Restaurants and bars hand guests a bill, a card or a short menu many times an evening, and loose paper slides off, curls or blows away. They need a small wooden menu clipboard that a server can load with one hand and a guest can sign on, at the table or in the hand. It should suit a traditional dining room, carry the customer's own mark, and survive spills and damp wiping indoors. It must not scratch a table. Worn gripping hardware must come off with a screwdriver and fit the trade's usual pair of fixings.

We make wooden and metal tableware. We have saws, routers, lasers, lathes, presses and a finishing room. Regular suppliers do casting, moulding, sheet and wire work, springs, welding, plating, powder coating and standard fasteners.

| Item | Target or limit |
| --- | --- |
| Volume | 20,000 a year, in orders from 50, some with their own board size |
| Outside size, shut | at most 115 × 225 × 20 mm |
| Mass | at most 140 g |
| Papers, all inside the board's edges | 57 and 80 mm receipts, slips to 80 × 180 mm, bank card 85.6 × 54 × 0.76 mm |
| Thickness held | one 0.06 mm receipt to a 4 mm stack |
| Opening for paper | at least 15 mm; shuts by itself from any position |
| Grip on one receipt | at least 3 N |
| Finger force to open fully | at most 12 N |
| Rough pull when open | 30 N, and it still works |
| Life | 30,000 openings |
| Fixings | two, 40 mm apart |
| Works cost | about €6 |

## Design

**What the table service asks**

Three load cases matter. Shut, the clip must press at least 3 N on a single receipt, so it needs preload with nothing under it. Opening, a fingertip supplies at most 12 N. Fully open, somebody will yank it with 30 N, so the travel needs a firm stop that isn't the spring or the wood.

**Where the clip sits**

| Choice | For | Against |
| --- | --- | --- |
| Middle of the short top edge | familiar | a pen dragging sideways at the foot of a 180 mm slip has about 165 mm of lever on the grip |
| Middle of the long left edge | that lever is about 90 mm; head and foot stay clear for text and the customer's mark | covers part of the left margin |

I take the left edge. Paper enters from the right and stops against a wall 11.2 mm from the board's edge. A bank card put in end first then reaches about 97 mm, so the board is 101.6 × 203.2 mm (4 × 8 inch).

**What does the gripping**

| Choice | Result |
| --- | --- |
| Flat steel leaf | 15 mm of lift on a 20 mm leaf, 0.4 mm thick, gives 3Etδ/2L² ≈ 4,600 MPa; it yields |
| Magnetic bar | loose, easily lost, and weaker as the stack grows |
| Hinged wire bail with coil springs | force grows with the stack; low when shut |

The bail wins. Folding it right back would wind the springs by 81 + 180 degrees, about 2,700 MPa in their wire, which is too much. I stop it near 60 degrees. The bar then stands 18.5 mm above its landing.

**Two springs under a hood**

The bail's ends turn inward as stubs and are the hinge pins, so there is no separate pin. A right-hand and a left-hand torsion spring ride on them, and opening winds both tighter. A plain round stub can't take a spring's torque, so each has a U-shaped crank that the spring hooks onto.

The springs are 0.9 mm zinc-coated music wire on a 4 mm mean diameter, with 12.56 turns as fitted.

- Rate: Ed⁴/64DN = 42 Nmm/rad, or 0.73 Nmm per degree each.
- Grip: they are wound up 81 degrees when shut, held to 8 degrees. I estimate that play and flex take back 26, which leaves 2 × 0.73 × 55 / 19.4 = 4.1 N at the bar, or 2 × 0.73 × 47 / 19.4 = 3.5 N when wound 8 degrees short. One turn fewer, wound 70 degrees, would give 3.6 N, but 3.0 N at 8 degrees short and 2.4 N at 15, all before friction.
- Finger force at the stop: 2 × 0.73 × 116 / 20.2 = 8.4 N, before friction.
- Stress at the stop, with no credit for play: 0.73 × 142 = 104 Nmm gives 1,450 MPa, or about 1,740 MPa with the curvature factor of 1.2. Wound 8 degrees over, it is about 1,840 MPa. Music wire this thin has a strength of about 2,200 MPa.

**A stop that spares the wood**

At 60.7 degrees the cranks meet the bend at the foot of the wall, steel on steel. They pass 0.7 mm above the board. A 30 N yank leaves (30 × 20.2 − 169) / 3.7 ≈ 118 N at the stop, shared by two cranks.

The bail is 2.4 mm wire. Treated as a simple beam, its bar sees 30 × 64 / 4 = 480 Nmm. The cranks stand 5.5 mm inside the eyes, which adds 59 × 5.5 = 325 Nmm, so the wire sees about 590 MPa. That would bend soft mild wire, so I use cold-drawn C45.

The same yank tips the clip about the back of its hood and pulls with some 50 N on the two screws together.

**Keeping the paper's path clear**

The base is one pressing. Its platform is 2 mm high, with a sloping skirt. A dimple at each screw reaches down to the wood, so the heads lie level with the platform and metal clamps on board. The bar's middle rises 3 mm as a finger lift, and its two straight ends do the gripping. The arms have a raised knee, so a 4 mm stack wider than the clip passes under them.

**Fixing through 6 mm of wood**

Wood screws would strip after a few clip changes. Bought Chicago screws put the thread in brass, and their post heads bear on the back of the board. A post needs 5 mm of depth, so a 4 mm board is too thin. A 9 mm board would bring the whole to about 140 to 165 g. At 6 mm there is room for counterbores 1.3 mm deep. The 1 mm heads then lie 0.3 mm inside the back, where flush ones would have no depth to spare, and the screw tips stop 2 mm inside it.

**Materials and processes**

| Piece | Material | Process | What it asks of the shape |
| --- | --- | --- | --- |
| Board | plywood, stained and lacquered | laser cut, bored and rounded on a router | one stock thickness |
| Clip base | DC01 steel, 1 mm, antique brass plated | blanked, formed, pierced, tumbled | one thickness, shallow slopes, room for bends |
| Bail | C45 wire, antique brass plated | bent complete on a wire former, tumbled | one wire size, bends of 2.5 mm centre-line radius or more |
| Springs, 2 | zinc-coated music wire | coiled, stress relieved | index above 4 (here 4.4) |
| Screws and posts, 2 each | brass | bought | M3 × 5 screw, 4 × 4 mm post |

The €6 aim decides several of these. Plywood needs no planing or selecting and stays flatter than a thin solid board when wiped. Laser cutting needs no tool, so an order of 50 can have its own size. At 20,000 a year a press tool for the base is spread thinly, and one pressing replaces a built-up hinge.

**Putting it together**

1. Push the posts into the finished board from the back.
2. Pass each spring sideways into the 13 mm gap between the stubs, slide it on and turn its hook round the crank.
3. Hold the springs' straight legs wound with a comb. With the bail 58 degrees open, lower the base so that its forked eyes drop over the stubs.
4. Pinch the prongs in under the stubs.
5. Set the clip on the board and drive the two screws.

**Check against the brief**

| Target | Verdict |
| --- | --- |
| 20,000 a year, orders from 50 | met; the board needs no tooling |
| Outside size | met: 101.6 × 203.2 × 17.2 mm |
| Mass | met: about 105 to 120 g, depending on the plywood |
| Papers | met: about 90 mm from wall to right edge, 203 mm of length |
| Thickness held | met: the bar rests on the platform when empty; 4 mm opens it 12 degrees |
| Opening, self-shutting | met: 18.5 mm, with spring torque towards shut throughout |
| Grip of 3 N | not shown yet: 4.1 N calculated, and with springs wound 8 degrees short 3.5 N, or an estimated 3.1 N after friction, too near the limit for an estimate; still to be measured, and the springs redrawn if it falls short |
| Finger force | 8.4 N calculated; to be tested with friction |
| 30 N pull | to be tested, once the eyes' necks are calculated and the wire's yield strength is confirmed above 590 MPa |
| 30,000 openings | to be tested, with springs of the zinc-coated wire; first their swing from about 990 to 1,740 MPa must be checked against its fatigue strength |
| Fixings | met: two screws, 40 mm apart, undone with a cross-head screwdriver and perhaps a thumb on the post |
| Customer's own mark | not in the model yet; its place and process must be settled |
| Loading with one hand | to be tested; nothing holds the bail open while paper goes in, so if one hand can't do both, the finger lift and skirt must be reshaped |
| No scratched tables | to be tested; the post heads lie 0.3 mm inside the back, so the board rests on lacquered wood alone |
| Spills and damp wiping | to be tested; the springs are coiled from zinc-coated wire, since the oil on phosphated ones would wash out |
| Works cost | not costed; plywood, laser cutting, the single pressing and the pinless hinge serve it |

**Weak spots**

- Grip depends on the springs' leg angles. Stronger springs would raise a wire stress that is already high. The 8 degrees must therefore be held: with both springs wound about 10 degrees short, I expect less than 3 N after friction. This stays open until the spring maker confirms that tolerance.
- The eyes' necks are the part to watch in the 30 N test. They are why the base is 1 mm thick.
- Under spring load I expect the cranks' gap over the board to shrink to about 0.3 mm.
- The bail hides up to 17 mm of a sheet's left margin over the clip's length.
- The skirt ends in a 1.2 mm edge that paper has to be lifted over.
- The post heads are plain, so a post may need a thumb on it while its screw is undone.

design.py (build123d, millimetres) builds the pieces and their assembly, and ends with product, the parts list, where each made piece names the folder of its shop programs. Its other words: bodies: what moves as one, the first standing still; joints: a tree, each at 0 in the pose drawn; flexible: thin and springy; stops: copies that meet at the end of a range; springs: their two ends; order: each copy with the way it comes from, and how far; show: about six seconds of the product at work; stands: false if it is held, hung or bolted down; set: formed after fitting; yearly: how many are made in a year; spec: the ratings, loads, sizes and flows of such a product; turn: leaves its place by turning.

FILE: design.py
"""Check presenter: a plywood board with a sprung wire clip on its left edge."""

from math import acos, atan2, cos, degrees, radians, sin, sqrt, tan

from build123d import *


# Board and clip share one frame: x from the board's left edge, y along the hinge, z up from the board's face.
BOARD_W, BOARD_L, BOARD_T, BOARD_R, EDGE_R = 101.6, 203.2, 6, 7, 1
BORE_D, SINK_D, SINK_H = 4.1, 8.5, 1.3  # for the screw posts, whose heads lie 0.3 mm inside the back

# Standard face: the 40 mm hole pitch of a 72 mm wire clip
HOLE_X, HOLE_PITCH = 18.3, 40
HOLE_D = 3.4
HOLES = [(HOLE_X, side * HOLE_PITCH / 2) for side in (1, -1)]

# Base: a platform with a skirt all round but at the barrel, and a dimple at each screw
SHEET = 1
PLATE_X, PLATE_W, PLATE_L = 8.3, 22, 72
FRONT_R, REAR_R = 3.5, 2.5
PLATFORM_H, SLOPE, BLEND_R = 2, 35, 0.8
DIMPLE_D = 7.4
RELIEF = 1.2  # slits beside the barrel

# Barrel: a hood of wall, roof and back, open underneath; an eye is bent down from each end of the roof
AXIS_X, AXIS_Z = 6.5, 6.3
BARREL_L, BEND_R, EYE_BEND_R = 59, 1, 0.5  # radii are inside the sheet
WALL_AT, ROOF_AT, BACK_AT = 3.7, 3.3, 2.7  # from the hinge's axis to their inner faces
ROOF_SLOPE = 25
BACK_LEAN = 20  # the back stands on the board
EYE_D, EYE_W = 2.6, 2.6
PRONG, PINCH = 3, 25  # each eye is a fork whose prongs are pinched in under the stub

# Bail: two stubs, two arms with a knee, and a bar with a raised finger lift
WIRE, WIRE_R, KNEE_R = 2.4, 2.5, 5
BAIL_W, REACH = 64, 19.4
KNEE_X, KNEE_Z = 6.8, 1
LIFT_L, LIFT_H, LIFT_LEAN, LIFT_R = 34, 3.2, 15, 12
STUB_GAP, TIP_CHAMFER = 13, 0.2  # a spring passes between the stubs
CRANK_THROW, CRANK_BEND = 4.4, 80  # a U in each stub, just inside its eye, takes the spring's hook and stops the bail
CRANK_ANGLE = 244  # from +x toward +z, when shut

# Torsion springs of music wire: a straight leg bears on the wall, a hook pulls on the crank
SPRING_WIRE, COIL_D, COIL_PITCH, COILS = 0.9, 4, 0.93, 12  # whole turns
FIXED_LEG, HOOK_R, HOOK_TIP = 6, 2, 0.6
HOOK_THROW, HOOK_Y = 3, 21.2  # where the hook lies on the crank
PRELOAD = 81  # degrees wound up when shut, held to 8; play and give take 26 back, and the bar clamps with 4.1 N

# Chicago screw M3: a flat-headed screw with a cross recess, and a tapped post from the back
HEAD_D, HEAD_H, HEAD_R = 5, 1, 0.3
RECESS_D, RECESS_W, RECESS_DEPTH, RECESS_SLOPE = 2.8, 0.6, 1.3, 55
SCREW_D, SCREW_L, PITCH = 3, 5, 0.5
POST_D, POST_L, POST_HEAD_D, POST_HEAD_H = 4, 4, 8, 1


def half_tan(angle):
    return tan(radians(angle / 2))


def bearing(vector):
    return degrees(atan2(vector.Y, vector.X))


def toward(angle, length=1):
    return Vector(length, 0).rotate(Axis.Z, angle)


ROOT_X, ROOT_Z = AXIS_X + WALL_AT + SHEET + BLEND_R, PLATFORM_H + BLEND_R  # centre of the bend at the wall's foot
TO_ROOT, ROOT_R = Vector(ROOT_X - AXIS_X, ROOT_Z - AXIS_Z), BLEND_R + SHEET
WALL_L = BARREL_L - 2 * (SHEET + EYE_BEND_R)
DROP = PLATFORM_H + WIRE / 2 - AXIS_Z  # from the hinge's axis to the bar, which lies on the platform

# The bail opens until its cranks meet the wall's foot.
STOP_COS = (CRANK_THROW**2 + TO_ROOT.length**2 - (ROOT_R + WIRE / 2) ** 2) / (2 * CRANK_THROW * TO_ROOT.length)
OPEN = round(360 + bearing(TO_ROOT) - degrees(acos(STOP_COS)) - CRANK_ANGLE, 1)

# The fixed leg leans until it lies on the wall's foot, and the coil ends where its other leg points at the hook's seat.
LEG_LEAN = bearing(TO_ROOT) + degrees(acos(((COIL_D + SPRING_WIRE) / 2 + ROOT_R) / TO_ROOT.length))
HOOK_AT = Vector(HOOK_THROW, (WIRE + SPRING_WIRE) / 2)
HOOK_LEG = sqrt(HOOK_AT.length**2 - (COIL_D / 2) ** 2) - HOOK_R
COIL_ANGLE = 360 * COILS + CRANK_ANGLE + bearing(HOOK_AT) - degrees(acos(COIL_D / 2 / HOOK_AT.length)) - LEG_LEAN
COIL_L = COIL_PITCH * COIL_ANGLE / 360
COIL_Y = HOOK_Y - HOOK_R - COIL_L


def make_board():
    with BuildPart() as board:
        with BuildSketch():
            RectangleRounded(BOARD_W, BOARD_L, BOARD_R, align=(Align.MIN, Align.CENTER))
        extrude(amount=-BOARD_T)
        fillet(board.edges().filter_by(Plane.XY), EDGE_R)
        with Locations(*[Location((x, y, -BOARD_T), (180, 0, 0)) for x, y in HOLES]):
            CounterBoreHole(BORE_D / 2, SINK_D / 2, SINK_H)
    return board.part


def plate_outline(spread=0):
    with BuildSketch() as outline:
        with Locations((PLATE_X + PLATE_W / 2, 0)):
            Rectangle(PLATE_W + 2 * spread, PLATE_L + 2 * spread)
        fillet(outline.vertices().group_by(Axis.X)[0], REAR_R + spread)
        fillet(outline.vertices().group_by(Axis.X)[-1], FRONT_R + spread)
    return outline.sketch


def platform(depth, below=1):
    """The solid under the platform's top face (depth 0) or under its underside (depth SHEET)."""
    top = PLATFORM_H - depth
    spread = (below + (SHEET - depth) / cos(radians(SLOPE))) / tan(radians(SLOPE))
    floor_r = DIMPLE_D / 2 + depth * half_tan(SLOPE)
    rim_r = floor_r + (PLATFORM_H - SHEET) / tan(radians(SLOPE))
    with BuildPart() as solid:
        with BuildSketch(Plane.XY.offset(-below)):
            add(plate_outline(spread))
        extrude(amount=top + below, taper=90 - SLOPE)
        with Locations(*[(x, y, top) for x, y in HOLES]):
            Cone(floor_r, rim_r, PLATFORM_H - SHEET, align=(Align.CENTER, Align.CENTER, Align.MAX), mode=Mode.SUBTRACT)
        fillet(solid.faces().sort_by(Axis.Z)[-1].edges(), BLEND_R + SHEET - depth)
        fillet(solid.edges().filter_by_position(Axis.Z, SHEET - depth - 0.01, SHEET - depth + 0.01), BLEND_R + depth)
    return solid.part


def barrel_line():
    """The middle of the barrel's sheet: up the wall, over the roof and down the back."""
    sides = [(0, WALL_AT), (90 - ROOF_SLOPE, ROOF_AT), (180 - BACK_LEAN, BACK_AT)]
    wall, roof, back = [Axis(Vector(AXIS_X, AXIS_Z) + toward(a, at + SHEET / 2), toward(a + 90)) for a, at in sides]
    platform_mid, foot = [Axis((0, z, 0), (1, 0, 0)) for z in (PLATFORM_H - SHEET / 2, SHEET / 2 * sin(radians(BACK_LEAN)))]
    with BuildLine() as line:
        root = JernArc((ROOT_X, platform_mid.position.Y), (-1, 0), BLEND_R + SHEET / 2, -90)
        FilletPolyline(root @ 1, wall.intersect(roof), roof.intersect(back), back.intersect(foot), radius=BEND_R + SHEET / 2)
    return line.wire()


def roof_line():
    return barrel_line().edges().filter_by(GeomType.LINE).sort_by(Axis.Y)[-1]


def eye(pinch):
    """An eye about the hinge's axis, below its bend; the prongs point down and are turned in by so many degrees."""
    radius = (EYE_D + EYE_W) / 2
    with BuildSketch() as fork:
        with BuildLine():
            arc = CenterArc((0, 0), radius, -pinch, 180 + 2 * pinch)
            for end, way in ((0, -1), (1, 1)):
                PolarLine(arc @ end, PRONG - radius * radians(pinch), direction=way * (arc % end))
        trace(line_width=EYE_W)
        split(bisect_by=Plane(toward(90 - ROOF_SLOPE, ROOF_AT - EYE_BEND_R), z_dir=toward(270 - ROOF_SLOPE)))
    return fork.sketch


def make_base(pinch=PINCH):
    """With no pinch the eyes are still open, as they leave the press."""
    with BuildPart() as base:
        add(platform(0))
        add(platform(SHEET), mode=Mode.SUBTRACT)
        with BuildSketch():
            add(plate_outline())
            Rectangle(2 * ROOT_X, WALL_L + 2 * RELIEF, mode=Mode.SUBTRACT)
            with Locations((ROOT_X, 0)), GridLocations(0, WALL_L + RELIEF, 1, 2):
                Circle(RELIEF / 2, mode=Mode.SUBTRACT)
            with Locations(*HOLES):
                Circle(HOLE_D / 2, mode=Mode.SUBTRACT)
        extrude(amount=PLATFORM_H, mode=Mode.INTERSECT)
        with BuildSketch(Plane.XZ):
            trace(barrel_line().edges(), line_width=SHEET)
        extrude(amount=WALL_L / 2, both=True)
        for side in (1, -1):
            end = Plane.XZ.offset(side * WALL_L / 2)
            with BuildSketch(end):
                trace([roof_line()], line_width=SHEET)
            pivot = Vector(AXIS_X, AXIS_Z) + toward(90 - ROOF_SLOPE, ROOF_AT - EYE_BEND_R)
            revolve(axis=Axis(pivot, toward(-ROOF_SLOPE, side)).located(end.location), revolution_arc=90)
            with BuildSketch(end.offset(side * EYE_BEND_R)), Locations((AXIS_X, AXIS_Z)):
                add(eye(pinch))
            extrude(amount=SHEET, dir=side * end.z_dir)
    return base.part


def bail_corners():
    """The corners of the wire's centre line from tip to tip, about the hinge's axis, and their bend radii."""
    peak = toward(CRANK_ANGLE, CRANK_THROW + WIRE_R / cos(radians(CRANK_BEND)) - WIRE_R)
    run = peak.length / tan(radians(CRANK_BEND))
    crank_y = BARREL_L / 2 - SHEET - WIRE_R * half_tan(CRANK_BEND) - run
    half = [(0, STUB_GAP / 2, 0), (0, crank_y - run, 0), (peak.X, crank_y, peak.Y), (0, crank_y + run, 0), (0, BAIL_W / 2, 0),
            (KNEE_X, BAIL_W / 2, KNEE_Z), (REACH, BAIL_W / 2, DROP), (REACH, LIFT_L / 2, DROP)]
    lift = (REACH + LIFT_H * tan(radians(LIFT_LEAN)), 0, DROP + LIFT_H)
    corners = half + [lift] + [(x, -y, z) for x, y, z in reversed(half)]
    radii = [WIRE_R] * 4 + [KNEE_R, WIRE_R, LIFT_R]
    return [Vector(c) for c in corners], radii + [LIFT_R] + radii[::-1]


def make_bail():
    corners, radii = bail_corners()
    with BuildPart() as bail:
        with BuildLine() as path:
            FilletPolyline(*corners, radius=radii)
        with BuildSketch(Plane(corners[0], z_dir=(0, 1, 0))):
            Circle(WIRE / 2)
        sweep(path=path.wire())
        chamfer(bail.faces().filter_by(GeomType.PLANE).edges(), TIP_CHAMFER)
    return bail.part


LEG_TIP = Vector(COIL_D / 2, -FIXED_LEG)
COIL_END = Pos(0, 0, COIL_L) * Rot(0, 0, COIL_ANGLE) * Pos(COIL_D / 2, 0)


def make_spring_right():
    """Coiled up the z axis, from the fixed leg to the hook."""
    with BuildLine() as hook:
        leg = Line((0, 0, 0), (0, HOOK_LEG, 0))
        bend = TangentArc(leg @ 1, leg @ 1 + (0, 0, 2 * HOOK_R), tangent=leg % 1)
        Line(bend @ 1, bend @ 1 - (0, HOOK_TIP, 0))
    with BuildPart() as spring:
        with BuildLine() as path:
            Line(LEG_TIP, (COIL_D / 2, 0))
            coil = Helix(COIL_PITCH, COIL_L, COIL_D / 2, mode=Mode.PRIVATE)
            add([coil.trim(turn / COILS, (turn + 1) / COILS) for turn in range(COILS)])
            add(COIL_END * hook.line)
        with BuildSketch(Plane(LEG_TIP, z_dir=(0, 1, 0))):
            Circle(SPRING_WIRE / 2)
        sweep(path=path.wire())
    return spring.part


def make_spring_left():
    return mirror(make_spring_right(), Plane.XY)


def make_screw():
    with BuildPart() as screw:
        Cylinder(HEAD_D / 2, HEAD_H, align=(Align.CENTER, Align.CENTER, Align.MIN))
        fillet(screw.edges().sort_by(Axis.Z)[-1], HEAD_R)
        Cylinder(SCREW_D / 2, SCREW_L, align=(Align.CENTER, Align.CENTER, Align.MAX))
        for plane in (Plane.XZ, Plane.YZ):
            with BuildSketch(plane), Locations((0, HEAD_H)):
                Trapezoid(RECESS_D, RECESS_DEPTH, RECESS_SLOPE, align=(Align.CENTER, Align.MIN), rotation=180)
            extrude(amount=RECESS_W / 2, both=True, mode=Mode.SUBTRACT)
    return screw.part


def make_post():
    with BuildPart() as post:
        Cylinder(POST_HEAD_D / 2, POST_HEAD_H, align=(Align.CENTER, Align.CENTER, Align.MAX))
        fillet(post.edges().sort_by(Axis.Z)[0], HEAD_R)
        with BuildSketch():
            Circle(POST_D / 2)
            Circle(SCREW_D / 2, mode=Mode.SUBTRACT)
        extrude(amount=POST_L)
    return post.part


FACE = Location((0, 0, BOARD_L / 2), (90, 0, 0))
HINGE = FACE * Pos(AXIS_X, 0, AXIS_Z)
SPRING_SEATS = [HINGE * Pos(0, -hand * COIL_Y) * Rot(90, 0, LEG_LEAN) for hand in (1, -1)]

if __name__ == "__main__":
    screw, post = make_screw(), make_post()
    assembly = Compound(children=[
        FACE * make_board(),  # Board-1
        FACE * make_base(),  # Clip base-1
        HINGE * make_bail(),  # Bail-1
        SPRING_SEATS[0] * make_spring_right(),  # Spring right-1
        SPRING_SEATS[1] * make_spring_left(),  # Spring left-1
        *[FACE * Pos(x, y, SHEET) * screw for x, y in HOLES],  # Screw
        *[FACE * Pos(x, y, SINK_H - BOARD_T) * post for x, y in HOLES],  # Screw post
    ])


def spring_ends(copy, seat, hand):
    ends = LEG_TIP, (COIL_END * Pos(0, HOOK_LEG + HOOK_R, HOOK_R)).position
    start, end = [list((seat * Pos(p.X, p.Y, hand * p.Z)).position) for p in ends]
    return {"copy": copy, "from": ["frame", start], "to": ["bail", end]}


def hook_on(copy, hand):
    """A spring comes sideways into the gap between the stubs, slides onto its stub and turns its hook round the crank."""
    return {"put": [copy], "turn": {"at": PIVOT, "axis": OPENING, "angle": HOOK_TURN},
            "path": [[0, 0, hand * (COIL_Y + COIL_L / 2)], list(toward(-CRANK_ANGLE - HOOK_TURN, 12))]}


PIVOT, OPENING = list(HINGE.position), [0, 0, -1]
HOOK_TURN, FIT_ANGLE, FIT_RISE = 90, 58, 4.8
# With the bail swung open, the base lifts its forks off the stubs, follows the lean of its back, and leaves under the bar.
UNHOOK = [list(toward(FIT_ANGLE - angle, length)) for angle, length in ((90, PRONG + WIRE / 2), (90 - BACK_LEAN, FIT_RISE), (0, 30))]

product = {
    "name": "Check presenter with wire clip",
    "yearly": 20000,
    "pieces": {
        "Board": {"folder": "board", "material": "plywood", "finish": "teak"},
        "Clip base": {"folder": "clip_base", "material": "steel DC01", "finish": "antique brass", "set": True},
        "Bail": {"folder": "bail", "material": "steel C45", "finish": "antique brass"},
        # Zinc-coated music wire, stress relieved after coiling; the finish only sets the dark grey shown
        "Spring right": {"folder": "spring_right", "material": "spring steel", "finish": "blackened steel", "flexible": True},
        "Spring left": {"folder": "spring_left", "material": "spring steel", "finish": "blackened steel", "flexible": True},
        "Screw": {"bought": "Chicago screw M3 x 5, flat head 5, cross recess", "material": "brass", "finish": "brass",
                  "threads": [{"male": True, "d": SCREW_D, "pitch": PITCH, "from": [0, 0, 0], "to": [0, 0, -SCREW_L]}]},
        "Screw post": {"bought": "Chicago screw post M3, 4 x 4, flat head 8", "material": "brass", "finish": "brass",
                       "threads": [{"male": False, "d": SCREW_D, "pitch": PITCH, "from": [0, 0, POST_L], "to": [0, 0, 0]}]},
    },
    "bodies": {"frame": ["Board-1", "Clip base-1"], "bail": ["Bail-1"]},
    "joints": [{"name": "lift", "type": "hinge", "on": "frame", "moves": "bail", "at": PIVOT, "axis": OPENING, "range": [0, OPEN]}],
    "stops": [{"joint": "lift", "at": angle, "between": ["Bail-1", "Clip base-1"]} for angle in (0, OPEN)],
    "springs": [spring_ends("Spring right-1", SPRING_SEATS[0], 1), spring_ends("Spring left-1", SPRING_SEATS[1], -1)],
    "order": [
        {"put": ["Board-1"]},
        {"put": ["Screw post-1", "Screw post-2"], "from": [0, 1, 0], "travel": 15},
        {"group": "clip", "steps": [
            {"put": ["Bail-1"]},
            hook_on("Spring right-1", 1),
            hook_on("Spring left-1", -1),
            # A comb holds the straight legs wound while the base goes over them; then its prongs are pinched in.
            {"put": ["Clip base-1"], "turn": {"at": PIVOT, "axis": OPENING, "angle": -FIT_ANGLE}, "path": UNHOOK},
        ]},
        {"put": ["@clip"], "from": [0, -1, 0], "travel": 20},
        {"put": ["Screw-1", "Screw-2"], "from": [0, -1, 0], "travel": 20},
    ],
    "show": [
        {"move": {"lift": 35}, "seconds": 1.5},
        {"move": {"lift": 0}, "seconds": 1},
        {"move": {"lift": OPEN}, "seconds": 2.2},
        {"move": {"lift": 0}, "seconds": 1.3},
    ],
    "stands": False,
    "spec": {
        "size": [BOARD_W, None, BOARD_L],
        "grams": 105,
        "loads": [{"joint": "lift", "newtons": 30}],  # a fingertip's full force; lifting takes 4 to 9 N
    },
}
